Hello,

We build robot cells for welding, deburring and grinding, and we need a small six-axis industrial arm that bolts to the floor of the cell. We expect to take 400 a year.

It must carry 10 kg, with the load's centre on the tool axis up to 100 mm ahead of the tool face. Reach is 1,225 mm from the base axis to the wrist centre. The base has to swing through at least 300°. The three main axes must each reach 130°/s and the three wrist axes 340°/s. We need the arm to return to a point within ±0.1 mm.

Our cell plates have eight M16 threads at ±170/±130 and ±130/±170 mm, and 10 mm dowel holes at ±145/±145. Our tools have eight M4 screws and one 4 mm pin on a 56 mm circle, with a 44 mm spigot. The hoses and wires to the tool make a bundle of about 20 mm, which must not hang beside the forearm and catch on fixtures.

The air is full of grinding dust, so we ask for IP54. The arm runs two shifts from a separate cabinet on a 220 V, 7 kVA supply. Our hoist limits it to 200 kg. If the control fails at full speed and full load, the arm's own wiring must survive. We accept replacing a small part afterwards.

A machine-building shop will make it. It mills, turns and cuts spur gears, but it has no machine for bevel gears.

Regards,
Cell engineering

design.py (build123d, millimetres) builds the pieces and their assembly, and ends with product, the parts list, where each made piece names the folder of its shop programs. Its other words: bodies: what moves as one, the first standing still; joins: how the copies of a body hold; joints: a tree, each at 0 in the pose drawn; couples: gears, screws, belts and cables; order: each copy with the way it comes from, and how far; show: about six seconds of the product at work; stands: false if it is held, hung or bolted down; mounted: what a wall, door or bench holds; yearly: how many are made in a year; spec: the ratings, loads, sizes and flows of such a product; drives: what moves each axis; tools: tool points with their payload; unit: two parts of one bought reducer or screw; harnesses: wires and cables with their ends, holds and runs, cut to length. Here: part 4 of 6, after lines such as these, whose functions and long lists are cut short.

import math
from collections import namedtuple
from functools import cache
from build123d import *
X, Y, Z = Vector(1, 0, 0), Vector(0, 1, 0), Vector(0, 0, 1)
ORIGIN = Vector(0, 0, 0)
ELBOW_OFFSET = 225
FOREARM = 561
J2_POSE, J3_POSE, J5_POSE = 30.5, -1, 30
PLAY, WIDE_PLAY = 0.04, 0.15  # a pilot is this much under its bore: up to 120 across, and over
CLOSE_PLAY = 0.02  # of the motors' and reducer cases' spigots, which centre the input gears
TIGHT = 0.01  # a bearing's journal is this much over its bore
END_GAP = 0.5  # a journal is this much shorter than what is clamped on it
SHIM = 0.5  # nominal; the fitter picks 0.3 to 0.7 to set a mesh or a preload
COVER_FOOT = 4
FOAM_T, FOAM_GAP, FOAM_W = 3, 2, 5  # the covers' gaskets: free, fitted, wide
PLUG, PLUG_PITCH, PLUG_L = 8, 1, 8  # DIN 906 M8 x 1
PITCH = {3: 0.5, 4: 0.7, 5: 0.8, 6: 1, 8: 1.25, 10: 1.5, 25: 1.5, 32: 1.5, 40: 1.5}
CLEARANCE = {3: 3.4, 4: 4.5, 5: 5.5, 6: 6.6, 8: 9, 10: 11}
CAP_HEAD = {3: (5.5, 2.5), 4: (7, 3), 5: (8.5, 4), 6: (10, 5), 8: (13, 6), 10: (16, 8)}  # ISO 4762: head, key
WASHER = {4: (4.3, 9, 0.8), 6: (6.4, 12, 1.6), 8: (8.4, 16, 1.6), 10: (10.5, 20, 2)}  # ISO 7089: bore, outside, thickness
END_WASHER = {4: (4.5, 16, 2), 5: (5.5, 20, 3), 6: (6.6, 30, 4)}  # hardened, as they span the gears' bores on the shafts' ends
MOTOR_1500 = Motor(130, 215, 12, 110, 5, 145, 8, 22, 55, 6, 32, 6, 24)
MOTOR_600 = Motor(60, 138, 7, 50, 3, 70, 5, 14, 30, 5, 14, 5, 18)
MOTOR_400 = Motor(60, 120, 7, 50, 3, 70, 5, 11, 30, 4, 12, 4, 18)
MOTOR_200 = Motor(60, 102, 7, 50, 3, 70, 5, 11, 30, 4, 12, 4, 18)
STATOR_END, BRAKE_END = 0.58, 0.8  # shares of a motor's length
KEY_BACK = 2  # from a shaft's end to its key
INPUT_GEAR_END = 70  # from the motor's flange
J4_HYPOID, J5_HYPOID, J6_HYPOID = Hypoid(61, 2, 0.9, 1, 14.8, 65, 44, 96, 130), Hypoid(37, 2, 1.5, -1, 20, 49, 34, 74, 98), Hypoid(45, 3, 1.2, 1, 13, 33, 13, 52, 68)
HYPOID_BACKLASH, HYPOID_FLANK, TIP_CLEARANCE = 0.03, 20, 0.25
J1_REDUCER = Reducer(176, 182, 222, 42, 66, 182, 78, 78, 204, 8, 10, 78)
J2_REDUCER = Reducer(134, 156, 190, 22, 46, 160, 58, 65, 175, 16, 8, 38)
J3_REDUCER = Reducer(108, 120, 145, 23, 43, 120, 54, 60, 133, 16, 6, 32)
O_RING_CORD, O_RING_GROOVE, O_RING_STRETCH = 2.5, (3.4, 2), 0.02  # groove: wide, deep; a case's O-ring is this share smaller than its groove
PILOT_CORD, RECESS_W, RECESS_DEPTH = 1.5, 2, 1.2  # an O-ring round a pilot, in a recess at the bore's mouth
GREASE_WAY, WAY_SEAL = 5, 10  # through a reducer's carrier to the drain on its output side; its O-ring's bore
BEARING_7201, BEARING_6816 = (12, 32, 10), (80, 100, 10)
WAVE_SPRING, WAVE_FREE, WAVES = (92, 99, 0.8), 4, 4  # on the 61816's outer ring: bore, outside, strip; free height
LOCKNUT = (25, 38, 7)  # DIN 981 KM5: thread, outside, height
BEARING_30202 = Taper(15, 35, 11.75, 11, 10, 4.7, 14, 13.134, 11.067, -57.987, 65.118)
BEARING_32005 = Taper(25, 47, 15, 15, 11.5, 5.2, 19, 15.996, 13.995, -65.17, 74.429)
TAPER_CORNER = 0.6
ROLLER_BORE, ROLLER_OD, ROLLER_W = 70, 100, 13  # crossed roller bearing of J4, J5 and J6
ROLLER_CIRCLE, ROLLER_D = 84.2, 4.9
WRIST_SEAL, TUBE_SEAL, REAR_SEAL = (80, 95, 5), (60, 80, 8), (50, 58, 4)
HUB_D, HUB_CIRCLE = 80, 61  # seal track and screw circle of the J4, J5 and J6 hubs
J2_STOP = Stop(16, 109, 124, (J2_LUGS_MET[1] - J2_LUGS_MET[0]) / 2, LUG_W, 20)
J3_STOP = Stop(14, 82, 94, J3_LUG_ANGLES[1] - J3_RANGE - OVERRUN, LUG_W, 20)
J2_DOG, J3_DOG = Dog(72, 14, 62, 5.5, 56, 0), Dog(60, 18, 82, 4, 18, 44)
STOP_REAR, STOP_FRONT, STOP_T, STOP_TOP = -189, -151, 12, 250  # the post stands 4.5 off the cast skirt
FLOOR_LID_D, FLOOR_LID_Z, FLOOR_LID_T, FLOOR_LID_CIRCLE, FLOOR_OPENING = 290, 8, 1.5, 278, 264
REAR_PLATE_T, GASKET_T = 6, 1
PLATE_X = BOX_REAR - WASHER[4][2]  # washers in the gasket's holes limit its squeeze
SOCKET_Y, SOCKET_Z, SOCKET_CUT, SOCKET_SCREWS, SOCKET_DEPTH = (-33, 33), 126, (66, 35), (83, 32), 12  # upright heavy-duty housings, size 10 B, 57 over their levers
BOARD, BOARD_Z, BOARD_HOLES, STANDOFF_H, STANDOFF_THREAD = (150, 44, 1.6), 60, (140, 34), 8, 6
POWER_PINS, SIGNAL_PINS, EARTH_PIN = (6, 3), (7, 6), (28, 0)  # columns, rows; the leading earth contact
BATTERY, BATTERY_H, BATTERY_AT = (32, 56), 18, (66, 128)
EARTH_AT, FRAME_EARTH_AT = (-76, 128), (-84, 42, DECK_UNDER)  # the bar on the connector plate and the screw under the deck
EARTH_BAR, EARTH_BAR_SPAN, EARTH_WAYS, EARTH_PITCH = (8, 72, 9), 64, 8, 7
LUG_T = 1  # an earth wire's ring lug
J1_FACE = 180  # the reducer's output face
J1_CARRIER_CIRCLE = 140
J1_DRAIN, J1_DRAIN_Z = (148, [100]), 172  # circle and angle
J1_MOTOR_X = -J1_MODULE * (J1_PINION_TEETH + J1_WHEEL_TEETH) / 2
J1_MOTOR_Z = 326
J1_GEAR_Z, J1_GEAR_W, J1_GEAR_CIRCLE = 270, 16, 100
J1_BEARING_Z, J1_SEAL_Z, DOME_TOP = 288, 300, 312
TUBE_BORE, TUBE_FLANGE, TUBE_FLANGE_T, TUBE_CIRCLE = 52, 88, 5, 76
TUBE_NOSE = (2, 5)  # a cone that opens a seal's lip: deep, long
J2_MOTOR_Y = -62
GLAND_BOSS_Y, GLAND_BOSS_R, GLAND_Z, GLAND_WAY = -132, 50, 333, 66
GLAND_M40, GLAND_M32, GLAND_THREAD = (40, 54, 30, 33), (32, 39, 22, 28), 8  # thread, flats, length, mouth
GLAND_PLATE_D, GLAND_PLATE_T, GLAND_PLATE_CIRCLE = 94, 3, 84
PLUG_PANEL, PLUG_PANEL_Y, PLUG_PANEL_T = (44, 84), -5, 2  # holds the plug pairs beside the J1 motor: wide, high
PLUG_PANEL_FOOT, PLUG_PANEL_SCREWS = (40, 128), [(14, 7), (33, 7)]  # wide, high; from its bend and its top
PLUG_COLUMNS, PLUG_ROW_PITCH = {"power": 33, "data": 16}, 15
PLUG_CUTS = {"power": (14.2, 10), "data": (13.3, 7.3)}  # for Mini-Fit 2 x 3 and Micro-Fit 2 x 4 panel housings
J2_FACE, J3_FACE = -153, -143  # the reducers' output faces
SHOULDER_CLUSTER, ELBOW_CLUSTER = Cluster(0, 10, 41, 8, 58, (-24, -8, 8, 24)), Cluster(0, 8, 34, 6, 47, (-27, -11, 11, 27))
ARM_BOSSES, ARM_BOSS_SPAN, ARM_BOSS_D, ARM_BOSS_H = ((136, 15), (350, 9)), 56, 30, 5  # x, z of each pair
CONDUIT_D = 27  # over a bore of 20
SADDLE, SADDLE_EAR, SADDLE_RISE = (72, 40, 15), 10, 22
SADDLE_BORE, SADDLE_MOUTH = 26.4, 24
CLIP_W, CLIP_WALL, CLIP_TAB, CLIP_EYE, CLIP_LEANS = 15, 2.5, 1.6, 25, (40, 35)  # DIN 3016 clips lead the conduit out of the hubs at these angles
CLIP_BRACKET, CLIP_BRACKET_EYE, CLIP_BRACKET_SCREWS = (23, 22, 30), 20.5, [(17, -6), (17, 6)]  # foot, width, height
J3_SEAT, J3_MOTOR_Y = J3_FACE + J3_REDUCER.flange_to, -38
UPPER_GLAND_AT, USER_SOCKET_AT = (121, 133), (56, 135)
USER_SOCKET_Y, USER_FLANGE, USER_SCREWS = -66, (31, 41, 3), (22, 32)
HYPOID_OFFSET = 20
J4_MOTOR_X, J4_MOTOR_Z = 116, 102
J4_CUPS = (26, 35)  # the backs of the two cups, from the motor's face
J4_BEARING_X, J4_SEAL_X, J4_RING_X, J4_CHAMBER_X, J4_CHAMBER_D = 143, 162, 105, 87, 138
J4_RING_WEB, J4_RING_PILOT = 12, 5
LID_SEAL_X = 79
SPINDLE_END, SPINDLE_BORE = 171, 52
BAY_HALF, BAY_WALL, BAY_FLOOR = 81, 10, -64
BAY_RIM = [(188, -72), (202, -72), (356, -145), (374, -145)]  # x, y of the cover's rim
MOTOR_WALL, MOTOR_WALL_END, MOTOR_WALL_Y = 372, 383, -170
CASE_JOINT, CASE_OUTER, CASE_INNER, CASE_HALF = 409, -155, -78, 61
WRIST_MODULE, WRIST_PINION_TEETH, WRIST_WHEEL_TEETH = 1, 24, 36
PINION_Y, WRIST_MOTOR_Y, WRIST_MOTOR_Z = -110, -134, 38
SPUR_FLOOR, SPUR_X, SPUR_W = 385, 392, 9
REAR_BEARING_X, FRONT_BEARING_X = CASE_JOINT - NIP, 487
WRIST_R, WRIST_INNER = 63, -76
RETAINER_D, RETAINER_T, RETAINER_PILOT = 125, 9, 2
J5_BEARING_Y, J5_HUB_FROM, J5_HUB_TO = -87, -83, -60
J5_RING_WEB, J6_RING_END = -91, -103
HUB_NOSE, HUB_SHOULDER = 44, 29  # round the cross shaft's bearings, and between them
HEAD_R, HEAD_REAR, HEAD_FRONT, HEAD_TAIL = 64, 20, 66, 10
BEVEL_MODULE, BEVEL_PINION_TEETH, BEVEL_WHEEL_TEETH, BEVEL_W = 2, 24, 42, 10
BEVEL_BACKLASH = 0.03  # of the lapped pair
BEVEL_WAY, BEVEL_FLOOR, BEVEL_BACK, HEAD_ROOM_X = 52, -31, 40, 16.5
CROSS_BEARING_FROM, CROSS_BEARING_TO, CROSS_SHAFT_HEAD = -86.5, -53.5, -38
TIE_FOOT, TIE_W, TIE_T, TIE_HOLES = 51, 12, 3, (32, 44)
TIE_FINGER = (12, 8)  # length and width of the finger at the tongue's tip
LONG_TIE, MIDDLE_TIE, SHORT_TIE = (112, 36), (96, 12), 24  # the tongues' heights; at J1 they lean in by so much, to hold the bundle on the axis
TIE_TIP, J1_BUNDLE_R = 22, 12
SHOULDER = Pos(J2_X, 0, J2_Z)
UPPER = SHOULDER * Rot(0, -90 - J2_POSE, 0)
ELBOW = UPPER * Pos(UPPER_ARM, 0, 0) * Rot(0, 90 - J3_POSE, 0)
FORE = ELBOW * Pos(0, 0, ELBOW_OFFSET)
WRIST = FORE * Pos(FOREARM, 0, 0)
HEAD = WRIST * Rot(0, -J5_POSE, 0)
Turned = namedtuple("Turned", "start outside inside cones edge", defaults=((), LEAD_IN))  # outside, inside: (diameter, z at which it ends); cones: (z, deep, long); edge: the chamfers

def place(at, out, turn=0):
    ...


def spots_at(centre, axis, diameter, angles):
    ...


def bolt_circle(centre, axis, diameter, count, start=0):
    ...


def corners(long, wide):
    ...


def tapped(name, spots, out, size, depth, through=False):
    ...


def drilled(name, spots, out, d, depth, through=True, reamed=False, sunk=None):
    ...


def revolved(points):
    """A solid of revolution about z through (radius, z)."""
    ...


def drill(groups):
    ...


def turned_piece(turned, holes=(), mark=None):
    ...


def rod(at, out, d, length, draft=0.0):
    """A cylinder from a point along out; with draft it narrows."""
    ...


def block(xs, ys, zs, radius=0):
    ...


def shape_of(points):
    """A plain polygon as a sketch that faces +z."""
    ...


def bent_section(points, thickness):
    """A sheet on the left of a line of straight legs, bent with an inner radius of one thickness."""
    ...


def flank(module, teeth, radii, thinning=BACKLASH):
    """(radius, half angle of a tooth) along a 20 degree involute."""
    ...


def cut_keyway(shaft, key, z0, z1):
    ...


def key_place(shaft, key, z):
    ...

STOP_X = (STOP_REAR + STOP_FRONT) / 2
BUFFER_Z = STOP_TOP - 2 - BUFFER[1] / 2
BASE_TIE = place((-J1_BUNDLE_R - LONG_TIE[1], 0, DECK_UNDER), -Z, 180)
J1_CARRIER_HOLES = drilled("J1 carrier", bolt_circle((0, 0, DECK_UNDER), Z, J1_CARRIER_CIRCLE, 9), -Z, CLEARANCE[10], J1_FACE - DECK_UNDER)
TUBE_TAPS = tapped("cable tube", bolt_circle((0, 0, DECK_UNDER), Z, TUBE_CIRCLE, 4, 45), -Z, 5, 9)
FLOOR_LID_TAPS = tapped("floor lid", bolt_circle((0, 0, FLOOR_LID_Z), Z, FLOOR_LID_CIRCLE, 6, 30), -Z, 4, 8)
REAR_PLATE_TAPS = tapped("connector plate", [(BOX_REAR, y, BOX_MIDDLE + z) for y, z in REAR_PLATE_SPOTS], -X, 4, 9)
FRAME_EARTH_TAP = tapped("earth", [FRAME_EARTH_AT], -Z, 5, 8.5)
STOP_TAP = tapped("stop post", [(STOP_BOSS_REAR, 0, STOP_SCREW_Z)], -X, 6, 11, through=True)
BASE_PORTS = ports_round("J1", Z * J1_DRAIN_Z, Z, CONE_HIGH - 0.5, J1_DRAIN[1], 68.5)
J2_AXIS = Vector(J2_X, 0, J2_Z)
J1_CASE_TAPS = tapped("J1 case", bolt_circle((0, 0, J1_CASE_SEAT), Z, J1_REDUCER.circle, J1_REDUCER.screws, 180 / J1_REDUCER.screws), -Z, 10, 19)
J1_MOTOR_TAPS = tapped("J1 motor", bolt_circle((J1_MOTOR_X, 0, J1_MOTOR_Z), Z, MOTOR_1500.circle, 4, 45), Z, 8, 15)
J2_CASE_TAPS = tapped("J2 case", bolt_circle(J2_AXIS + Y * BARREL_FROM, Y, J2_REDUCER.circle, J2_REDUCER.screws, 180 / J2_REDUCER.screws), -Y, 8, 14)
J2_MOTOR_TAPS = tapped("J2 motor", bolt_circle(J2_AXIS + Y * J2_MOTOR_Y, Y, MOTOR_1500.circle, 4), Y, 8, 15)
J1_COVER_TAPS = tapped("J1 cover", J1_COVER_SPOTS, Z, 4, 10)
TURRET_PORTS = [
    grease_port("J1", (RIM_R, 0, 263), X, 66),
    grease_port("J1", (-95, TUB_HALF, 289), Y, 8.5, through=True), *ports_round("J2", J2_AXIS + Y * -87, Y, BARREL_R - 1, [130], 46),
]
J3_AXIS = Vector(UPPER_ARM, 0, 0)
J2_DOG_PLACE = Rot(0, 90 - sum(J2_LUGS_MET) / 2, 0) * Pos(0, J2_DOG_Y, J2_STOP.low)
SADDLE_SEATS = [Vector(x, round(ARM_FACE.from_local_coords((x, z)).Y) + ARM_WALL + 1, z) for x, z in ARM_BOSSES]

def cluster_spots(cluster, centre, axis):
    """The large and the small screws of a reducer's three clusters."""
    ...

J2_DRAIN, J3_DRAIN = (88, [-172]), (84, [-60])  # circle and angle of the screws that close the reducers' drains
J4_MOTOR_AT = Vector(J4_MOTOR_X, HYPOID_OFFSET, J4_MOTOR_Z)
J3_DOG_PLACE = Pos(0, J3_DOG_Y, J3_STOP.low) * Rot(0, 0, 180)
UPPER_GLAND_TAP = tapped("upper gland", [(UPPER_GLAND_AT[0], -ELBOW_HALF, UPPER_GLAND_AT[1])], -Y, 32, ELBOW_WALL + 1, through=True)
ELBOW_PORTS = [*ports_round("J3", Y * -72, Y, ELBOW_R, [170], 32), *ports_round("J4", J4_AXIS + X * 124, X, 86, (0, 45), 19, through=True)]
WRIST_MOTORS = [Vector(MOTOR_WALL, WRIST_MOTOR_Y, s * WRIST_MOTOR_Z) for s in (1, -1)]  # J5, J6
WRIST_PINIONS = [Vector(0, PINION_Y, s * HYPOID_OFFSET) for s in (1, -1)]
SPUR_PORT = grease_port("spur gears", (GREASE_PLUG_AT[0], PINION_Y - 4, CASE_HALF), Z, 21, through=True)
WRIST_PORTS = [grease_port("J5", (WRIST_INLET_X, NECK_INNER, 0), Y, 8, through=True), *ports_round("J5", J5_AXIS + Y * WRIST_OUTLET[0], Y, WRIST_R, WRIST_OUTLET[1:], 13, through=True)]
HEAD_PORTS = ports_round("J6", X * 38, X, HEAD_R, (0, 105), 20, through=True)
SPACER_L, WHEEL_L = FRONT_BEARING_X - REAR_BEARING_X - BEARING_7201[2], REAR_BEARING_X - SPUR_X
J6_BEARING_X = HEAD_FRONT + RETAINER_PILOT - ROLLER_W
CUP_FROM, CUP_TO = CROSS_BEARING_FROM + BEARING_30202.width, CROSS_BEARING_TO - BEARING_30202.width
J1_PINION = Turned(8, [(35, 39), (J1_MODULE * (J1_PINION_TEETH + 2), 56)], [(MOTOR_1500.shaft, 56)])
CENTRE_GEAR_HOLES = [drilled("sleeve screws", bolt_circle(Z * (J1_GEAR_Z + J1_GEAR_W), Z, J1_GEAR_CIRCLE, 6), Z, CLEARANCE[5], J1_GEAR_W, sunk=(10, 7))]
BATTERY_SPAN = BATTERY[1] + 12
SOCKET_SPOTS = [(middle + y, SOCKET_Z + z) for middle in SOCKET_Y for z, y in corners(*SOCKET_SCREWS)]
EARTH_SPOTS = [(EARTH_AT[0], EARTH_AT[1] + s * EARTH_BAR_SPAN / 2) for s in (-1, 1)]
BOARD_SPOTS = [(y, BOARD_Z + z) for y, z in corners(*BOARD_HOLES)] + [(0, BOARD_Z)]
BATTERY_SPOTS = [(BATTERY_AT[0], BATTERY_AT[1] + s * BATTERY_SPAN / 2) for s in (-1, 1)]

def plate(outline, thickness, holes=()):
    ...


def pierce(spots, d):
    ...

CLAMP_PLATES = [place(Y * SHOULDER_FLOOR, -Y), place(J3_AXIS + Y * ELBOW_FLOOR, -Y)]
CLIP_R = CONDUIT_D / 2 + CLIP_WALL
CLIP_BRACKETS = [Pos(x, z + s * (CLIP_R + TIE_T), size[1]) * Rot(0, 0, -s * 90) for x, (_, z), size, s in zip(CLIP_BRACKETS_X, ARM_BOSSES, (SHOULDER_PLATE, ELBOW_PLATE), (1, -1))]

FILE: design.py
def make_wall_gasket():
    """Lies between the forearm cover's front edge and the motors' wall"""
    foot = BAY_RIM[3][1]
    with BuildSketch() as outline:
        with Locations((foot, 0)):
            Rectangle(foot - MOTOR_WALL_Y, 2 * BAY_HALF, align=(Align.MAX, Align.CENTER))
            Rectangle(foot - MOTOR_WALL_Y - FOAM_W, 2 * WRIST_MOTOR_Z + MOTOR_400.frame + 2, align=(Align.MAX, Align.CENTER), mode=Mode.SUBTRACT)
    return plate(outline.sketch, FOAM_T)


# Bent brackets: the foot lies on z = 0 along +x, and the leg stands at x = 0.
def bracket_line(foot, height, lean=0):
    """The outer side, from the leg's tip to the foot's."""
    return [(-lean, height), *([(-lean, height - TIE_TIP)] if lean else []), (0, 0), (foot, 0)]


def bracket(line, wide, screws, thickness=TIE_T):
    with BuildPart() as part:
        with BuildSketch(Plane.XZ):
            add(bent_section(line, thickness))
        extrude(amount=wide / 2, both=True)
        drill([drilled("screws", [(*spot, thickness) for spot in screws], Z, CLEARANCE[4], thickness)])
    return part.part


def tie_bracket(height, lean=0):
    """A bundle is tied along its tongue's tip"""
    return bracket(bracket_line(TIE_FOOT, height, lean), TIE_W, [(x, 0) for x in TIE_HOLES])


def make_long_tie_bracket():
    return tie_bracket(*LONG_TIE)


def make_turret_tie_bracket():
    return tie_bracket(*MIDDLE_TIE)


def make_tie_bracket():
    """The wrist's two bundles are tied on either side of its finger"""
    with BuildPart() as part:
        add(tie_bracket(SHORT_TIE))
        with Locations((0, TIE_W / 2, SHORT_TIE)):
            Box(TIE_T, *TIE_FINGER, align=(Align.MIN, Align.MIN, Align.MAX))
    return part.part


def make_clip_bracket():
    """Holds a conduit clip on a clamp plate"""
    foot, wide, height = CLIP_BRACKET
    with BuildPart() as part:
        add(bracket(bracket_line(foot, height), wide, CLIP_BRACKET_SCREWS))
        drill([drilled("clip screw", [Z * CLIP_BRACKET_EYE], -X, CLEARANCE[6], TIE_T)])
    return part.part


# The plug pairs on the bracket: kind of housing, and place in y and z.
PANEL_PLUGS = {name: (kind, -PLUG_ROW_PITCH * (row + 0.7), PLUG_COLUMNS[kind])
               for name, kind, row in [*((f"{kind}{n}", kind, 6 - n) for kind in PLUG_COLUMNS for n in range(3, 7)), ("tool", "data", 4)]}


def make_plug_bracket():
    """The base's halves of the plug pairs snap into its panel, and the arm's bundle is tied to its foot"""
    (wide, high), (foot, foot_high) = PLUG_PANEL, PLUG_PANEL_FOOT
    with BuildPart() as part:
        add(Pos(0, -high / 2) * bracket(bracket_line(foot, wide), high, [(x, high / 2 - drop) for x, drop in PLUG_PANEL_SCREWS], PLUG_PANEL_T))
        add(block((foot - TIE_W, foot), (-foot_high, -high), (0, PLUG_PANEL_T)))
        with BuildSketch(Plane.YZ):
            for kind, y, z in PANEL_PLUGS.values():
                with Locations((y, z)):
                    Rectangle(*PLUG_CUTS[kind], rotation=90)
        extrude(amount=PLUG_PANEL_T, mode=Mode.SUBTRACT)
    return part.part


SADDLE_HOLES = [drilled("screws", [(s * ARM_BOSS_SPAN / 2, SADDLE_EAR, SADDLE[2] / 2) for s in (-1, 1)], Y, CLEARANCE[6], SADDLE_EAR)]


def saddle_outline():
    with BuildSketch() as outline:
        Rectangle(SADDLE[0], SADDLE_EAR, align=(Align.CENTER, Align.MIN))
        RectangleRounded(CONDUIT_D + 13, SADDLE[1], 8, align=(Align.CENTER, Align.MIN))
        with Locations((0, SADDLE_RISE)):
            Circle(SADDLE_BORE / 2, mode=Mode.SUBTRACT)
        Rectangle(SADDLE_MOUTH, SADDLE_RISE, align=(Align.CENTER, Align.MIN), mode=Mode.SUBTRACT)
    return outline.sketch


def make_conduit_saddle():
    """Snaps over the conduit inside the upper arm"""
    return plate(saddle_outline(), SADDLE[2], SADDLE_HOLES)


def make_encoder_board():
    """Joins the six encoder cables and feeds them from the backup battery"""
    with BuildSketch() as outline:
        Rectangle(*BOARD[:2])
        pierce([(y, z - BOARD_Z) for y, z in BOARD_SPOTS], 3.2)
    return plate(outline.sketch, BOARD[2])


# ======================================================================== bought units and standard parts
def ring(bore_d, outside_d, z0, z1):
    return revolved([(bore_d / 2, z0), (outside_d / 2, z0), (outside_d / 2, z1), (bore_d / 2, z1)])


@cache
def make_cap_screw(size, length):
    head, key = CAP_HEAD[size]
    tip = min(0.12 * size, 0.6)
    with BuildPart() as screw:
        add(revolved([(0, -length), (size / 2 - tip, -length), (size / 2, tip - length), (size / 2, 0), (head / 2, 0), (head / 2, 0.9 * size), (0.45 * head, size), (0, size)]))
        with BuildSketch(Plane.XY.offset(size)):
            RegularPolygon(key / 2, 6, major_radius=False)
        extrude(amount=-0.55 * size, mode=Mode.SUBTRACT)
    return screw.part


def make_button_screw():
    """ISO 7380 M3 x 6"""
    with BuildPart() as screw:
        add(revolved([(0, -6), (1.5, -6), (1.5, 0), (2.85, 0), (2.85, 0.4), (2.2, 1.2), (1.3, 1.65), (0, 1.65)]))
        with BuildSketch(Plane.XY.offset(0.6)):
            RegularPolygon(1, 6, major_radius=False)
        extrude(amount=2, mode=Mode.SUBTRACT)
    return screw.part


def make_plug(size=PLUG, collar_d=0, collar_h=0):
    """A screw plug with a hexagon socket, with a collar or with a taper thread, which is drawn parallel"""
    with BuildPart() as plug:
        add(revolved([(0, -PLUG_L), (size / 2 - 0.7, -PLUG_L), (size / 2, 0.7 - PLUG_L), (size / 2, 0), (0, 0)]))
        if collar_d:
            add(rod(ORIGIN, Z, collar_d, collar_h))
        with BuildSketch(Plane.XY.offset(collar_h)):
            RegularPolygon(size / 4, 6, major_radius=False)
        extrude(amount=-4, mode=Mode.SUBTRACT)
    return plug.part


def make_washer(bore_d, outside_d, thickness=SHIM):
    return ring(bore_d, outside_d, 0, thickness)


def make_dowel(d, length):
    return turned_piece(Turned(0, [(d, length)], []))


def make_locknut():
    thread, outside, height = LOCKNUT
    with BuildPart() as nut:
        add(revolved([(thread / 2, 0), (outside / 2, 0), (outside / 2, height - 1.7), (outside / 2 - 3, height), (thread / 2, height)]))
        with PolarLocations(outside / 2, 4):
            Box(4, 5, 2 * height, mode=Mode.SUBTRACT)
    return nut.part


def make_wave_spring():
    """Drawn 0.1 into the bearing and into the turret, which it presses apart with about 100 N."""
    bore_d, outside, strip = WAVE_SPRING
    gap = J1_SEAL_Z - J1_BEARING_Z - BEARING_6816[2]
    with BuildPart() as wave:
        for k in range(13):
            with BuildSketch(Plane.XZ.rotated((0, 0, 30 * k / WAVES))):
                with Locations(((bore_d + outside) / 4, gap / 2 + (gap + 0.2 - strip) / 2 * math.sin(math.radians(30 * k)))):
                    Rectangle((outside - bore_d) / 2, strip)
        loft()
    with BuildPart() as spring:
        with PolarLocations(0, WAVES):
            add(wave.part)
    return spring.part


def make_conduit_clip():
    """A rubber-lined P clip; its eye is on the z axis, and the conduit runs along y."""
    with BuildPart() as clip:
        add(block((-CLIP_W / 2, CLIP_EYE), (-CLIP_W / 2, CLIP_W / 2), (0, CLIP_TAB)))
        fillet(clip.edges().filter_by(Axis.Z).group_by(Axis.X)[0], 6)
        loop = Vector(CLIP_EYE, -CLIP_W / 2, CLIP_R)
        add(rod(loop, Y, 2 * CLIP_R, CLIP_W))
        add([rod(loop, Y, SADDLE_BORE, CLIP_W), rod(ORIGIN, Z, CLEARANCE[6], CLIP_TAB)], mode=Mode.SUBTRACT)
    return clip.part


@cache
def make_key(motor):
    with BuildPart() as key:
        with BuildSketch():
            SlotOverall(motor.key_l, motor.key)
        extrude(amount=motor.key)
    return key.part


def motor_key_place(motor):
    return key_place(motor.shaft, motor.key, motor.shaft_l - KEY_BACK - motor.key_l / 2)


def make_o_ring(bore_d, cord=O_RING_CORD):
    with BuildPart() as o_ring:
        Torus((bore_d + cord) / 2, cord / 2)
    return o_ring.part


@cache
def make_lip_seal(size):
    """Its air side lies on z = 0."""
    r, h, w = size[0] / 2, (size[1] - size[0]) / 2, size[2]
    shell = [(0.93, 0), (1, 0.1), (1, 0.9), (0.93, 1), (0.76, 1), (0.72, 0.95), (0.72, 0.28)]
    lip = [(0.3, 0.28), (0.25, 0.42), (0.36, 0.6), (0.36, 0.88), (0.23, 0.95), (0, 0.72), (0.205, 0.28), (0.22, 0)]
    return revolved([*[(r + a * h, b * w) for a, b in shell], *[(r + a * w, b * w) for a, b in lip]])


@cache
def make_ball_ring(size, outer):
    """One ring of an open ball bearing, which runs in the gears' grease; the row of balls is a ridge on the outer one"""
    d, od, w = size
    land, edge = d / 2 + 0.19 * (od - d), 0.3
    track = [(land, 0), (land, 0.35 * w), (land - 0.15 * w, w / 2), (land, 0.65 * w), (land, w)]
    if outer:
        return revolved([*[(r + 0.05, z) for r, z in track[::-1]], (od / 2 - edge, 0), (od / 2, edge), (od / 2, w - edge), (od / 2 - edge, w)])
    return revolved([(d / 2, edge), (d / 2 + edge, 0), *track, (d / 2 + edge, w), (d / 2, w - edge)])


@cache
def make_angular_ring(size, outer):
    """One ring of a 40 degree angular contact bearing whose outer ring's back lies on z = 0; balls and cage count to the outer one"""
    d, od, w = size
    low, high, edge = d / 2 + 0.13 * (od - d), d / 2 + 0.21 * (od - d), 0.3
    track = [(low, 0), (low, 0.5 * w), (high, 0.7 * w), (high, w)]
    if outer:
        return revolved([*[(r + 0.05, z) for r, z in track[::-1]], (od / 2 - edge, 0), (od / 2, edge), (od / 2, w - edge), (od / 2 - edge, w)])
    return revolved([(d / 2, edge), (d / 2 + edge, 0), *track, (d / 2 + edge, w), (d / 2, w - edge)])


@cache
def make_taper_cup(b):
    """The outer ring of a taper roller bearing, its back on z = 0."""
    slope, up = math.tan(math.radians(b.angle)), (Align.CENTER, Align.CENTER, Align.MIN)
    with BuildPart() as ring:
        Cylinder(b.outside / 2, b.cup_w, align=up)
        fillet(ring.edges().filter_by(GeomType.CIRCLE).sort_by(Axis.Z)[0], TAPER_CORNER)
        Cone(0.04 - b.apex * slope, 0.04 + (b.cup_w - b.apex) * slope, b.cup_w, align=up, mode=Mode.SUBTRACT)
    return ring.part


def make_taper_cone(b):
    """The inner ring with its rollers and cage; the raceway lies between two ribs."""
    half = math.radians(b.angle - b.lean)
    slope, long = math.tan(math.radians(b.lean) - half), 0.68 * b.cone_w
    front, low, high = (b.width - share * b.cone_w for share in (1, 0.87, 0.19))
    r_low, r_high = ((z - b.apex) * slope + 0.05 for z in (low, high))
    cage, flare = (b.bore + b.outside) / 4 + 0.2 * b.roller, 0.41 * b.cone_w * math.tan(math.radians(b.lean))
    thin, rib = 0.12 * b.roller, 0.35 * b.roller
    with BuildPart() as ring:
        with Locations((0, 0, (low + high) / 2)):
            Cone(cage - flare, cage + flare, 0.82 * b.cone_w)
            Cone(cage - flare - thin, cage + flare - thin, 0.82 * b.cone_w, mode=Mode.SUBTRACT)
        with Locations(*[Rot(0, 0, 360 * k / b.rollers) * Pos(0, 0, b.apex) * Rot(0, b.lean, 0) * Pos(0, 0, b.to_roller) for k in range(b.rollers)]):
            Cone((b.to_roller - long / 2) * math.tan(half), (b.to_roller + long / 2) * math.tan(half), long)
        with BuildSketch(Plane.XZ):
            Polygon((b.bore / 2, front), (r_low + thin, front), (r_low + thin, low), (r_low, low), (r_high, high),
                    (r_high + rib, high), (r_high + rib, b.width), (b.bore / 2, b.width), align=None)
        revolve(axis=Axis.Z)
        fillet(ring.edges().filter_by(GeomType.CIRCLE).group_by(Axis.Z)[-1].sort_by(SortBy.RADIUS)[0], TAPER_CORNER)
    return ring.part


@cache
def make_roller_ring(outer):
    """One ring of the crossed roller bearing; the row of rollers is a ridge on the inner one."""
    p, h, c, edge = ROLLER_CIRCLE / 2, ROLLER_D * 0.707, ROLLER_W / 2, 0.6
    if outer:
        r = ROLLER_OD / 2
        return revolved([(p + 0.25, 0), (r - edge, 0), (r, edge), (r, ROLLER_W - edge), (r - edge, ROLLER_W), (p + 0.25, ROLLER_W), (p + 0.25, c + h), (p + 0.25 + h, c), (p + 0.25, c - h)])
    r = ROLLER_BORE / 2
    return revolved([(r, edge), (r + edge, 0), (p - 0.25, 0), (p - 0.25, c - h), (p, c - h), (p + h, c), (p, c + h), (p - 0.25, c + h), (p - 0.25, ROLLER_W), (r + edge, ROLLER_W), (r, ROLLER_W - edge)])


# Servo motors: the flange's face lies on z = 0, the shaft points to +z and the sockets stand on the +x side.
def motor_sockets(m):
    """Mouth and way out of the power socket and of the encoder socket; the wrist motors' face backward."""
    out = -Z if m in (MOTOR_400, MOTOR_200) else Z
    return [(Vector(m.frame / 2 + m.socket / 2 + 1, s * (m.socket / 2 + 1), -BRAKE_END * m.length + s * 9) + out * 7, out) for s in (1, -1)]


def add_socket(m, index):
    mouth, out = motor_sockets(m)[index]
    half = m.socket / 2
    add(block((0.3 * m.frame, mouth.X + half), (mouth.Y - half, mouth.Y + half), (mouth.Z, mouth.Z - 14 * out.Z), 1))


def motor_section(m, relieved=True):
    with BuildSketch() as section:
        Rectangle(m.frame, m.frame)
        Circle(m.circle / 2 + 1.1 * m.screw, mode=Mode.INTERSECT)
        pierce(bolt_circle(ORIGIN, Z, m.circle, 4, 45), 2.6 * m.screw if relieved else CLEARANCE[m.screw])
    return section.sketch


@cache
def make_stator(m):
    end = -STATOR_END * m.length
    with BuildPart() as stator:
        extrude(motor_section(m), amount=end)
        extrude(motor_section(m, relieved=False), amount=-m.flange)
        add(ring(0.8 * m.spigot, m.spigot - CLOSE_PLAY, 0, m.spigot_h))
        add(rod(Z * end, Z, m.shaft + 4.1, -end), mode=Mode.SUBTRACT)
        add(rod(Z * (end + 8), Z, 0.5 * m.frame + 1, -end - 8 - m.flange), mode=Mode.SUBTRACT)
    return stator.part


@cache
def make_brake(m):
    with BuildPart() as brake:
        extrude(Pos(0, 0, -BRAKE_END * m.length) * motor_section(m), amount=(BRAKE_END - STATOR_END) * m.length)
        add(rod(Z * -m.length, Z, m.shaft + 5, m.length), mode=Mode.SUBTRACT)
        add(rod(Z * (-STATOR_END * m.length - 9.2), Z, 0.6 * m.frame + 2, 4.4), mode=Mode.SUBTRACT)
        add_socket(m, 0)
    return brake.part


@cache
def make_encoder(m):
    with BuildPart() as encoder:
        add(rod(Z * -m.length, Z, 0.9 * m.frame, (1 - BRAKE_END) * m.length))
        fillet(encoder.edges().group_by(Axis.Z)[0], 0.08 * m.frame)
        add(rod(Z * (-BRAKE_END * m.length), -Z, m.shaft + 5, 9), mode=Mode.SUBTRACT)
        add_socket(m, 1)
    return encoder.part


@cache
def make_rotor(m):
    end, tail = -STATOR_END * m.length, -BRAKE_END * m.length - 8
    with BuildPart() as rotor:
        add(turned_piece(Turned(tail, [(m.shaft + 4, end - 9), (0.6 * m.frame, end - 5), (m.shaft + 4, end + 8.1), (0.5 * m.frame, -m.flange - 0.1), (m.shaft + 4, m.spigot_h + 3), (m.shaft, m.shaft_l)], [])))
        add(motor_key_place(m) * make_key(m), mode=Mode.SUBTRACT)
        add(rod(Z * m.shaft_l, -Z, m.end, 3 * m.end), mode=Mode.SUBTRACT)
    return rotor.part


# Cycloidal reducers: the output's face lies on z = 0, and the motor is toward +z.
def reducer_taps(r):
    if r == J1_REDUCER:
        return [(10, bolt_circle(ORIGIN, Z, J1_CARRIER_CIRCLE, 9))]
    cluster = SHOULDER_CLUSTER if r == J2_REDUCER else ELBOW_CLUSTER
    return list(zip((cluster.large, cluster.small), cluster_spots(cluster, ORIGIN, Z)))


def drain_spot(r):
    return spots_at(ORIGIN, Z, *{J1_REDUCER: J1_DRAIN, J2_REDUCER: J2_DRAIN, J3_REDUCER: J3_DRAIN}[r])[0].rotate(Axis.X, 0 if r == J1_REDUCER else 180)


def case_o_ring(r):
    """Its bore and its station."""
    return r.spigot - 2 * O_RING_GROOVE[1], r.flange_to + 5


def face_o_ring(r):
    return r.bore + 12, O_RING_GROOVE[1] / 2


def make_reducer_case(r):
    core, (groove_d, groove_z) = r.output - 4, case_o_ring(r)
    with BuildPart() as case:
        add(turned_piece(Turned(13, [(r.body, r.flange_from), (r.flange, r.flange_to), (r.spigot - CLOSE_PLAY, r.spigot_to)], [(core + 0.1, 26.05), (core - 11.9, r.spigot_to - 10.05), (core + 0.1, r.spigot_to)])))
        add(ring(groove_d, r.flange, groove_z - O_RING_GROOVE[0] / 2, groove_z + O_RING_GROOVE[0] / 2), mode=Mode.SUBTRACT)
        drill([drilled("case screws", bolt_circle(Z * r.flange_to, Z, r.circle, r.screws, 180 / r.screws), Z, CLEARANCE[r.screw], r.flange_to - r.flange_from)])
    return case.part


def make_reducer_carrier(r):
    core, groove = r.output - 4, face_o_ring(r)[0] + O_RING_CORD
    bores = [(64, 40), (r.bore + 0.1, r.length)] if r == J1_REDUCER else [(r.bore, r.length)]
    with BuildPart() as carrier:
        add(turned_piece(Turned(0, [(r.output - WIDE_PLAY, 12), (core, 26), (core - 12, r.spigot_to - 10), (core, r.spigot_to - 2), (core - 8, r.length)], bores)))
        add(ring(groove - O_RING_GROOVE[0], groove + O_RING_GROOVE[0], 0, O_RING_GROOVE[1]), mode=Mode.SUBTRACT)
        add([rod(spot, Z, size, 2.5 * size) for size, spots in reducer_taps(r) for spot in spots], mode=Mode.SUBTRACT)
        drill([drilled("grease way", [drain_spot(r)], -Z, GREASE_WAY, r.length, sunk=(WAY_SEAL + 2 * PILOT_CORD + 0.2, RECESS_DEPTH))])
    return carrier.part


def make_j1_input():
    top = J1_GEAR_Z - J1_FACE
    sleeve = Turned(40.05, [(J1_REDUCER.bore, top - 8), (J1_GEAR_CIRCLE + 12, top), (J1_REDUCER.bore - PLAY, top + 3)], [(64, top + 3)])
    return turned_piece(sleeve, [tapped("gear screws", bolt_circle(Z * top, Z, J1_GEAR_CIRCLE, 6), Z, 5, 8, through=True)])


def make_input_gear(r, m):
    """The reducer's own sun gear, on the motor's shaft."""
    with BuildPart() as gear:
        add(turned_piece(Turned(m.spigot_h + 3, [(r.bore - 2, INPUT_GEAR_END)], [(m.shaft, m.shaft_l + 1), (CLEARANCE[m.end], INPUT_GEAR_END)])))
        cut_keyway(m.shaft, m.key, 0, m.shaft_l + 1)
    return gear.part


# The high-ratio hypoid sets come lapped in pairs from a gear maker. The pinion's teeth are helices on a cylinder.
def lead(h):
    return math.pi * h.module * h.starts


def tooth_half(h, radius):
    """Half the axial thickness of a pinion's tooth."""
    return math.pi * h.module / 4 + (h.head / 2 - h.module - radius) * math.tan(math.radians(HYPOID_FLANK))


def hypoid_head(h, centre):
    """A pinion's toothed head on the z axis. centre: the z of the ring's axis, at which a tooth would stand on +x."""
    pitch, root, over = math.pi * h.module, h.head / 2 - 2 * h.module - TIP_CLEARANCE, h.head / 2 + 0.2
    with BuildPart() as groove:
        with BuildLine() as path:
            Helix(lead(h), lead(h), h.head / 2, lefthand=h.hand < 0)
        with BuildSketch(Plane.XZ):
            add(shape_of([(r, s * (pitch / 2 - tooth_half(h, r))) for s in (-1, 1) for r in (root, over)[::-s]]))
        sweep(path=path.line, is_frenet=True)
    with BuildPart() as head:
        add(Rot(0, 0, 90) * rod(Z * (centre - h.head_from), Z, h.head, h.head_from - h.head_to))
        for k in range(math.floor(h.head_to / pitch), math.ceil(h.head_from / pitch) + h.starts + 1):
            add(Pos(0, 0, centre - (k + 0.5) * pitch) * groove.part, mode=Mode.SUBTRACT)
    return head.part


def gap_sides(h, radius, drop):
    """The two angles between which a pinion's tooth sweeps through the ring, at a radius and at a drop under the pinion's axis."""
    rolling, reach = h.module * h.teeth / 2, math.sqrt((h.head / 2 + TIP_CLEARANCE) ** 2 - drop ** 2 + 0.1)
    sides = []
    for across in (min(reach * k / 40, 0.9 * radius - HYPOID_OFFSET) for k in range(-40, 41)):
        angle = math.asin((HYPOID_OFFSET + across) / radius)
        travel = radius * math.cos(angle) - lead(h) * math.atan2(across, drop) / math.tau
        half = tooth_half(h, math.hypot(across, drop)) + HYPOID_BACKLASH / 2
        sides += [angle + (travel + s * half) / rolling for s in (-1, 1)]
    return min(sides), max(sides)


def ring_tips(h):
    """From the pinion's axis to the tips of the ring's teeth."""
    return h.head / 2 - 2 * h.module


def ring_gaps(h, mesh):
    """mesh: the plane of the pinion's axis, with its z away from the ring and its x toward the pinion's bearings."""
    radii = [h.ring_bore / 2 - 0.5 + k * (h.ring - h.ring_bore + 2) / 20 for k in range(11)]
    top, floor = ring_tips(h) - 0.1, h.head / 2 + TIP_CLEARANCE
    with BuildPart() as gap:
        for drop in (top, (top + floor) / 2, floor):
            near, far = zip(*[[(r * math.cos(a), h.hand * r * math.sin(a)) for a in gap_sides(h, r, drop)] for r in radii])
            with BuildSketch(Plane.XY.offset(-drop)):
                with BuildLine():
                    Spline(*near)
                    Line(near[-1], far[-1])
                    Spline(*far)
                    Line(far[0], near[0])
                make_face()
        loft()
    return [mesh.location * Rot(0, 0, 360 * k / h.teeth) * gap.part for k in range(h.teeth)]


@cache
def make_j4_ring():
    h, web = J4_HYPOID, J4_RING_X - J4_RING_WEB
    rear, tips = LID_SEAL_X - 3, J4_MOTOR_X - ring_tips(h)
    with BuildPart() as gear:
        add(turned_piece(Turned(rear, [(HUB_D, web + 2), (h.ring, tips)], [(72, web), (SPINDLE_BORE, J4_RING_X - J4_RING_PILOT), (ROLLER_BORE, J4_RING_X), (h.ring_bore, tips)], [(rear, *TUBE_NOSE)])))
        add(ring_gaps(h, Plane(origin=Z * J4_MOTOR_X, x_dir=-Y, z_dir=Z)), mode=Mode.SUBTRACT)
        drill([drilled("through screws", bolt_circle(Z * web, Z, HUB_CIRCLE, 8, 22.5), -Z, CLEARANCE[5], J4_RING_WEB)])
    return gear.part


LOCKNUT_Z = J4_CUPS[0] - BEARING_32005.width - LOCKNUT[2]

@cache
def make_j4_pinion():
    m, b, centre = MOTOR_600, BEARING_32005, ELBOW_OFFSET - J4_MOTOR_Z
    shoulder, neck = J4_CUPS[1] + b.width + SHIM, centre - J4_HYPOID.head_from
    with BuildPart() as pinion:
        add(turned_piece(Turned(LOCKNUT_Z - END_GAP, [(LOCKNUT[0], LOCKNUT_Z + LOCKNUT[2] + 2), (b.bore + TIGHT, shoulder), (32, shoulder + 4), (14, neck)],
                                [(m.shaft + 5, m.spigot_h + 4), (m.shaft, m.shaft_l + 1), (0, neck)])))
        add(Rot(0, 0, -90) * hypoid_head(J4_HYPOID, centre))
        cut_keyway(m.shaft, m.key, 0, m.shaft_l + 1)
    return pinion.part


@cache
def make_j5_ring():
    h, pilot_end = J5_HYPOID, J5_HUB_FROM - END_GAP
    with BuildPart() as gear:
        add(turned_piece(Turned(PINION_Y + ring_tips(h), [(h.ring, J5_RING_WEB), (HUB_D + 2, J5_BEARING_Y - SHIM), (ROLLER_BORE - PLAY, pilot_end)], [(h.ring_bore, J5_RING_WEB), (HUB_NOSE + 1, pilot_end)])))
        add(ring_gaps(h, WRIST_MESH), mode=Mode.SUBTRACT)
        drill([drilled("through screws", bolt_circle(Z * pilot_end, Z, HUB_CIRCLE, 8, 22.5), Z, CLEARANCE[5], pilot_end - J5_RING_WEB)])
    return gear.part


@cache
def make_j6_ring():
    h, nose = J6_HYPOID, CROSS_BEARING_FROM - SHIM
    with BuildPart() as gear:
        add(turned_piece(Turned(PINION_Y + ring_tips(h), [(h.ring, J6_RING_END + 6), (26, nose - 1), (21.6, nose)], [(h.ring_bore, J6_RING_END), (BEARING_30202.bore, nose)])))
        add(ring_gaps(h, WRIST_MESH), mode=Mode.SUBTRACT)
        cut_keyway(BEARING_30202.bore, MOTOR_600.key, J6_RING_END, nose)
    return gear.part


WRIST_MESH = Plane(origin=Z * PINION_Y, x_dir=(-X).rotate(Axis.Z, J5_POSE), z_dir=-Z)
WHEEL_KEY = key_place(BEARING_7201[0], MOTOR_200.key, (CASE_JOINT - SPUR_X) / 2)


@cache
def make_hypoid_pinion(h, turn):
    """z = 0 at the spur wheel's rear face; turn: from the ring's side to the key."""
    shoulder, centre = FRONT_BEARING_X + BEARING_7201[2] + SHIM - SPUR_X, FOREARM - SPUR_X
    neck = centre - h.head_from
    with BuildPart() as pinion:
        add(turned_piece(Turned(END_GAP, [(BEARING_7201[0], shoulder), (18, shoulder + 8), (min(h.head, 14), neck)], [(4, 13), (0, neck)])))
        add(Rot(0, 0, -turn) * hypoid_head(h, centre))
        add(WHEEL_KEY * make_key(MOTOR_200), mode=Mode.SUBTRACT)
    return pinion.part


def bevel_gear(teeth, mate, back, first_gap):
    """A straight bevel gear with its apex at the origin. back: the rest of its section, from heel to toe."""
    cone, reach = math.atan2(teeth, mate), BEVEL_MODULE * math.hypot(teeth, mate) / 2
    along, across = Vector(math.sin(cone), 0, math.cos(cone)), Vector(math.cos(cone), 0, -math.sin(cone))
    toe, virtual = 1 - BEVEL_W / reach, teeth / math.cos(cone)
    pitch = BEVEL_MODULE * virtual / 2
    rim = [(along * reach + across * (BEVEL_MODULE * h)) * k for h, k in ((-1.6, toe), (1, toe), (1, 1), (-1.6, 1))]
    wall = [(r * math.cos(math.pi / virtual - a) - pitch, r * math.sin(math.pi / virtual - a))
            for r, a in flank(BEVEL_MODULE, virtual, [pitch + BEVEL_MODULE * h for h in (-1.25, -0.8, -0.4, 0, 0.4, 0.8, 1.2)], BEVEL_BACKLASH / 2)]
    with BuildPart() as gap:
        for k in (toe - 0.05, 1.05):
            with BuildSketch(Plane(origin=along * (reach * k), x_dir=across, z_dir=along)):
                with BuildLine():
                    left, right = (Spline(*[(x * k, s * y * k) for x, y in wall], mode=Mode.PRIVATE) for s in (1, -1))
                    add([left, right])
                    Line(left @ 0, right @ 0)
                    Line(left @ 1, right @ 1)
                make_face()
        loft(ruled=True)
    with BuildPart() as gear:
        add(revolved([(back[-1][0], rim[0].Z), *[(p.X, p.Z) for p in rim], (back[0][0], rim[-1].Z), *back]))
        add([Rot(0, 0, 360 * (k + first_gap) / teeth) * gap.part for k in range(teeth)], mode=Mode.SUBTRACT)
    return gear.part


# The bevel pair is bought too, lapped together: the shop has no bevel gear generator.
def make_bevel_pinion():
    bore_r, back = BEARING_30202.bore / 2, -CROSS_BEARING_TO - SHIM
    with BuildPart() as gear:
        add(bevel_gear(BEVEL_PINION_TEETH, BEVEL_WHEEL_TEETH, [(12, back - 0.5), (10.3, back), (bore_r, back), (bore_r, 0.5 - CROSS_SHAFT_HEAD), (bore_r + 0.5, -CROSS_SHAFT_HEAD), (11, -CROSS_SHAFT_HEAD)], 0.5))
        cut_keyway(BEARING_30202.bore, MOTOR_600.key, 0, -CROSS_BEARING_TO)
    return gear.part


def make_bevel_wheel():
    with BuildPart() as gear:
        add(bevel_gear(BEVEL_WHEEL_TEETH, BEVEL_PINION_TEETH, [(39, BEVEL_BACK), (REAR_SEAL[0] / 2 + 0.5, BEVEL_BACK), (REAR_SEAL[0] / 2, BEVEL_BACK - 0.5)], 0))
        add([rod(spot, -Z, 5, 11) for spot in bolt_circle(Z * BEVEL_BACK, Z, HUB_CIRCLE, 4, 45)], mode=Mode.SUBTRACT)
    return gear.part


def hexagon(flats, z0, z1):
    with BuildPart() as part:
        with BuildSketch(Plane.XY.offset(z0)):
            RegularPolygon(flats / 2, 6, major_radius=False)
        extrude(amount=z1 - z0)
        cut = 0.05 * flats
        add(revolved([(0, z0), (0.49 * flats, z0), (0.6 * flats, z0 + cut), (0.6 * flats, z1 - cut), (0.49 * flats, z1), (0, z1)]), mode=Mode.INTERSECT)
    return part.part


def make_gland(thread, flats, length, mouth):
    """A brass conduit gland; its thread points to -z."""
    with BuildPart() as gland:
        nut = 0.46 * flats
        add(revolved([(0, -GLAND_THREAD), (thread / 2, -GLAND_THREAD), (thread / 2, 0), (0.58 * flats, 0), (0.58 * flats, 2), (nut, 2), (nut, length - 4), (nut - 1, length - 1.5), (nut - 3, length), (0, length)]))
        add(hexagon(flats, 2, 0.34 * length))
        add(hexagon(flats - 2, 0.45 * length, 0.75 * length))
        add(revolved([(0, -GLAND_THREAD), (thread / 2 - 2, -GLAND_THREAD), (CONDUIT_D / 2, 0), (CONDUIT_D / 2, 0.6 * length), (mouth / 2, 0.65 * length), (mouth / 2, length), (0, length)]), mode=Mode.SUBTRACT)
    return gland.part


def make_nut(thread, flats, height):
    with BuildPart() as nut:
        add(hexagon(flats, 0, height))
        add(rod(ORIGIN, Z, thread, height), mode=Mode.SUBTRACT)
    return nut.part


def make_user_socket():
    long, wide, thick = USER_FLANGE
    with BuildPart() as socket:
        with BuildSketch():
            RectangleRounded(long, wide, 4)
            pierce(corners(*USER_SCREWS), CLEARANCE[4])
        extrude(amount=thick)
        add(rod(ORIGIN, Z, 25, 11))
        add(rod(ORIGIN, -Z, 21, 10))
        add(rod(Z * thick, Z, 17, 9), mode=Mode.SUBTRACT)
        add([rod(spot, Z, 1.5, 6) for spot in bolt_circle(Z * thick, Z, 10, 6)])
    return socket.part


def socket_pins(columns, rows):
    return [(7 * (i - (columns - 1) / 2), 5 * (j - (rows - 1) / 2)) for i in range(columns) for j in range(rows)]


def make_panel_socket(columns, rows):
    """A heavy-duty bulkhead housing, size 10 B, with its insert and two locking levers"""
    with BuildPart() as socket:
        with BuildSketch():
            RectangleRounded(93, 43, 4)
            pierce(corners(*SOCKET_SCREWS), CLEARANCE[4])
        extrude(amount=4)
        with BuildSketch():
            RectangleRounded(73, 41, 4)
        extrude(amount=28)
        add(block((-32, 32), (-17, 17), (14, 29)), mode=Mode.SUBTRACT)
        add(block((-32, 32), (-16.5, 16.5), (-SOCKET_DEPTH, 2), 2))
        for s in (-1, 1):
            add(block((s * 46, s * 52), (-28.5, 28.5), (30, 38), 2))
            add([block((s * 18, s * 51), (t * 20, t * 28), (16, 37), 1) for t in (-1, 1)])
        add(rod((*EARTH_PIN, 14), Z, 3, 13))
        add([rod((*spot, 14), Z, 1.6, 9) for spot in socket_pins(columns, rows)])
    return socket.part


def make_standoff():
    up, down = (Align.CENTER, Align.CENTER, Align.MIN), (Align.CENTER, Align.CENTER, Align.MAX)
    flats, r, undercut = 5.5, 1.5, 1.5 * PITCH[3]
    with BuildPart() as standoff:
        Cylinder(0.59 * flats, STANDOFF_H, align=up)
        chamfer(standoff.edges().filter_by(GeomType.CIRCLE), 0.08 * flats)
        with BuildSketch():
            RegularPolygon(flats / 2, 6, major_radius=False, rotation=30)
        extrude(amount=STANDOFF_H, mode=Mode.INTERSECT)
        with Locations((0, 0, STANDOFF_H)):
            Cylinder(r, STANDOFF_THREAD, align=down, mode=Mode.SUBTRACT)
        Cylinder(r - 0.65 * PITCH[3], undercut, align=down)
        with Locations((0, 0, -undercut)):
            Cylinder(r, STANDOFF_THREAD - undercut, align=down)
        chamfer(standoff.edges().group_by(Axis.Z)[0], 0.6 * PITCH[3])
    return standoff.part


def make_battery():
    """Two lithium cells in a holder with screw ears"""
    wide, long = BATTERY
    with BuildPart() as battery:
        with BuildSketch():
            SlotCenterToCenter(BATTERY_SPAN, 10, rotation=90)
            pierce([(0, -BATTERY_SPAN / 2), (0, BATTERY_SPAN / 2)], CLEARANCE[3])
        extrude(amount=3)
        with BuildSketch():
            RectangleRounded(wide, long, 3)
        extrude(amount=BATTERY_H)
    return battery.part


EARTH_BAR_WAYS = [Vector(EARTH_BAR[0] / 2, EARTH_PITCH * (k - (EARTH_WAYS - 1) / 2), 4) for k in range(EARTH_WAYS)]


def make_earth_bar():
    """A brass terminal bar with a clamping screw to each way"""
    with BuildPart() as bar:
        with BuildSketch():
            Rectangle(*EARTH_BAR[:2])
            pierce([(0, -EARTH_BAR_SPAN / 2), (0, EARTH_BAR_SPAN / 2)], CLEARANCE[4])
        extrude(amount=EARTH_BAR[2])
        add([rod((0, at.Y, EARTH_BAR[2]), Z, 5.5, 4) for at in EARTH_BAR_WAYS])
        add([rod(at, -X, 4, EARTH_BAR[0]) for at in EARTH_BAR_WAYS], mode=Mode.SUBTRACT)
    return bar.part


# ======================================================================== where the units sit
WORLD = Location()
J1_UNIT = Pos(0, 0, J1_FACE)
J2_UNIT, J2_OUTPUT = (frame * place(Y * J2_FACE, Y) for frame in (SHOULDER, UPPER))
J3_UNIT, J3_OUTPUT = ELBOW * place(Y * J3_FACE, Y), UPPER * place(J3_AXIS + Y * J3_FACE, Y)
M1 = place((J1_MOTOR_X, 0, J1_MOTOR_Z), -Z)
M2 = place(J2_AXIS + Y * J2_MOTOR_Y, -Y, 225)
M3 = ELBOW * place(Y * J3_MOTOR_Y, -Y)
M4 = ELBOW * place(J4_MOTOR_AT, Z, -90)
M5, M6 = (FORE * place(at, X) for at in WRIST_MOTORS)
MESH = math.degrees(math.atan2(WRIST_MOTOR_Z - HYPOID_OFFSET, WRIST_MOTOR_Y - PINION_Y))  # from a wheel to its motor
R5, R6 = M5 * Rot(0, 0, MESH - 180), M6 * Rot(0, 0, 180 - MESH)
P5_TURN, P6_TURN = (s * MESH + 180 / WRIST_WHEEL_TEETH for s in (1, -1))
P5, P6 = (FORE * place(at + X * SPUR_X, X, turn) for at, turn in zip(WRIST_PINIONS, (P5_TURN, P6_TURN)))
ON_J4, ON_J5, ON_J6 = FORE * place(ORIGIN, X), HEAD * place(ORIGIN, Y), HEAD * place(ORIGIN, X)
J5_RETAINER = WRIST * place(Y * WRIST_INNER, Y)
ROLLER_PLACES = [ON_J4 * Pos(0, 0, J4_BEARING_X), ON_J5 * Pos(0, 0, J5_BEARING_Y), ON_J6 * Pos(0, 0, J6_BEARING_X)]
FLIP = Rot(180, 0, 0)
# Each pinion's two bearings stand back to back.
J4_PINION_BEARINGS = [M4 * Pos(0, 0, J4_CUPS[0]) * FLIP, M4 * Pos(0, 0, J4_CUPS[1])]
WRIST_SPACERS = [shaft * Pos(0, 0, REAR_BEARING_X + BEARING_7201[2] - SPUR_X) for shaft in (P5, P6)]
WRIST_BEARINGS = [at for spacer in WRIST_SPACERS for at in (spacer * FLIP, spacer * Pos(0, 0, SPACER_L))]
CROSS_BEARINGS = [ON_J5 * Pos(0, 0, CUP_FROM) * FLIP, ON_J5 * Pos(0, 0, CUP_TO)]
HUB_SEALS = [ON_J4 * Pos(0, 0, J4_SEAL_X + WRIST_SEAL[2]) * FLIP, ON_J4 * Pos(0, 0, LID_SEAL_X), J5_RETAINER * Pos(0, 0, RETAINER_T) * FLIP, ON_J6 * Pos(0, 0, HEAD_FRONT + RETAINER_T) * FLIP]
LOWER_GLAND = place((0, GLAND_BOSS_Y - GLAND_PLATE_T, GLAND_Z), -Y)
UPPER_GLAND = ELBOW * place(UPPER_GLAND_TAP.spots[0], -Y)
USER_SOCKET = ELBOW * place((USER_SOCKET_AT[0], USER_SOCKET_Y, USER_SOCKET_AT[1]), -Y)
POWER_SOCKET, SIGNAL_SOCKET = (place((PLATE_X - REAR_PLATE_T, y, SOCKET_Z), -X, -90) for y in SOCKET_Y)
EARTH_BAR_PLACE = place((PLATE_X, *EARTH_AT), X)
BUFFERS = [place((STOP_X, s * STOP_T / 2, BUFFER_Z), Y * s) for s in (-1, 1)]
ON_J2_DOG, ON_J3_DOG = UPPER * J2_DOG_PLACE, ELBOW * J3_DOG_PLACE
J2_BUFFER, *J3_BUFFERS = (at * Pos(0, dog.height - k * stop.long, -stop.low) * Rot(90, 0, 0) for at, dog, stop, count in ((ON_J2_DOG, J2_DOG, J2_STOP, 1), (ON_J3_DOG, J3_DOG, J3_STOP, 2)) for k in range(count))
ON_CLIP_BRACKETS = [UPPER * on_plate * at for on_plate, at in zip(CLAMP_PLATES, CLIP_BRACKETS)]
CLIPS = [at * place((TIE_T, 0, CLIP_BRACKET_EYE), X, 90 - lean) for at, lean in zip(ON_CLIP_BRACKETS, CLIP_LEANS)]
DRAIN_SEALS = [at * Pos(drain_spot(r) + Z * (RECESS_DEPTH / 2)) for at, r in ((J1_UNIT, J1_REDUCER), (J2_OUTPUT, J2_REDUCER), (J3_OUTPUT, J3_REDUCER))]
SADDLES = [UPPER * Plane(origin=seat + X * (SADDLE[2] / 2), x_dir=Z, z_dir=-X).location for seat in SADDLE_SEATS]


def over(frame, holes, grip=0):
    """The places of the screws in a group of holes, with their heads so far above the holes' mouths."""
    return [frame * place(spot + holes.out * grip, holes.out) for spot in holes.spots]


def in_recess(frame, seat):
    """The place of the O-ring at a bore's mouth."""
    return frame * place(Vector(seat.at) + seat.out * (RECESS_DEPTH / 2 - seat.recess), seat.out)


def on_tie(bracket):
    return [bracket * Pos(x, 0, TIE_T) for x in TIE_HOLES]


PLUGS = [over(frame, port, -1)[0] for frame, ports in ((WORLD, BASE_PORTS + TURRET_PORTS), (ELBOW, ELBOW_PORTS), (FORE, [SPUR_PORT, *WRIST_PORTS]), (HEAD, HEAD_PORTS)) for port in ports]
MESH_SHIMS = [ON_J4 * Pos(0, 0, J4_RING_X), *(at * Pos(0, 0, -SHIM) for at in ROLLER_PLACES[1:])]
Screws = namedtuple("Screws", "size length body places")
SCREWS = {
    "J1 carrier screw": Screws(10, 35, "base", over(WORLD, J1_CARRIER_HOLES)),
    "Cable tube screw": Screws(5, 12, "base", over(WORLD, TUBE_TAPS, TUBE_FLANGE_T)),
    "Floor lid screw": Screws(4, 8, "base", over(WORLD, FLOOR_LID_TAPS, FLOOR_LID_T)),
    "Connector plate screw": Screws(4, 14, "base", over(WORLD, REAR_PLATE_TAPS, REAR_PLATE_T + WASHER[4][2])),
    "Socket screw": Screws(4, 10, "base", [place((PLATE_X - REAR_PLATE_T - 4, y, z), -X) for y, z in SOCKET_SPOTS]),
    "Board screw": Screws(3, 6, "base", [place((PLATE_X + STANDOFF_H + BOARD[2], y, z), X) for y, z in BOARD_SPOTS]),
    "Battery screw": Screws(3, 8, "base", [place((PLATE_X + 3, y, z), X) for y, z in BATTERY_SPOTS]),
    "Earth screw": Screws(4, 14, "base", [place((PLATE_X + EARTH_BAR[2], y, z), X) for y, z in EARTH_SPOTS]),
    "Frame earth screw": Screws(5, 8, "base", over(WORLD, FRAME_EARTH_TAP, LUG_T)),
    "Base tie screw": Screws(4, 10, "base", on_tie(BASE_TIE)),
    "Stop post screw": Screws(6, 25, "base", over(WORLD, STOP_TAP, 4)),  # its tip clamps the tang
    "Centre gear screw": Screws(5, 16, "J1 input", over(WORLD, CENTRE_GEAR_HOLES[0], -CENTRE_GEAR_HOLES[0].sunk[1])),
    "J1 pinion screw": Screws(6, 20, "J1 rotor", [M1 * Pos(0, 0, J1_PINION.outside[1][1] + END_WASHER[6][2])]),
    "J1 case screw": Screws(10, 40, "turret", over(WORLD, J1_CASE_TAPS, J1_REDUCER.flange_to - J1_REDUCER.flange_from)),
    "J1 motor screw": Screws(8, 25, "turret", over(WORLD, J1_MOTOR_TAPS, MOTOR_1500.flange)),
    "J1 cover screw": Screws(4, 14, "turret", over(WORLD, J1_COVER_TAPS, COVER_FOOT + FOAM_GAP)),
    "J2 case screw": Screws(8, 35, "turret", over(WORLD, J2_CASE_TAPS, J2_REDUCER.flange_to - J2_REDUCER.flange_from)),
    "J2 motor screw": Screws(8, 25, "turret", over(WORLD, J2_MOTOR_TAPS, MOTOR_1500.flange)),
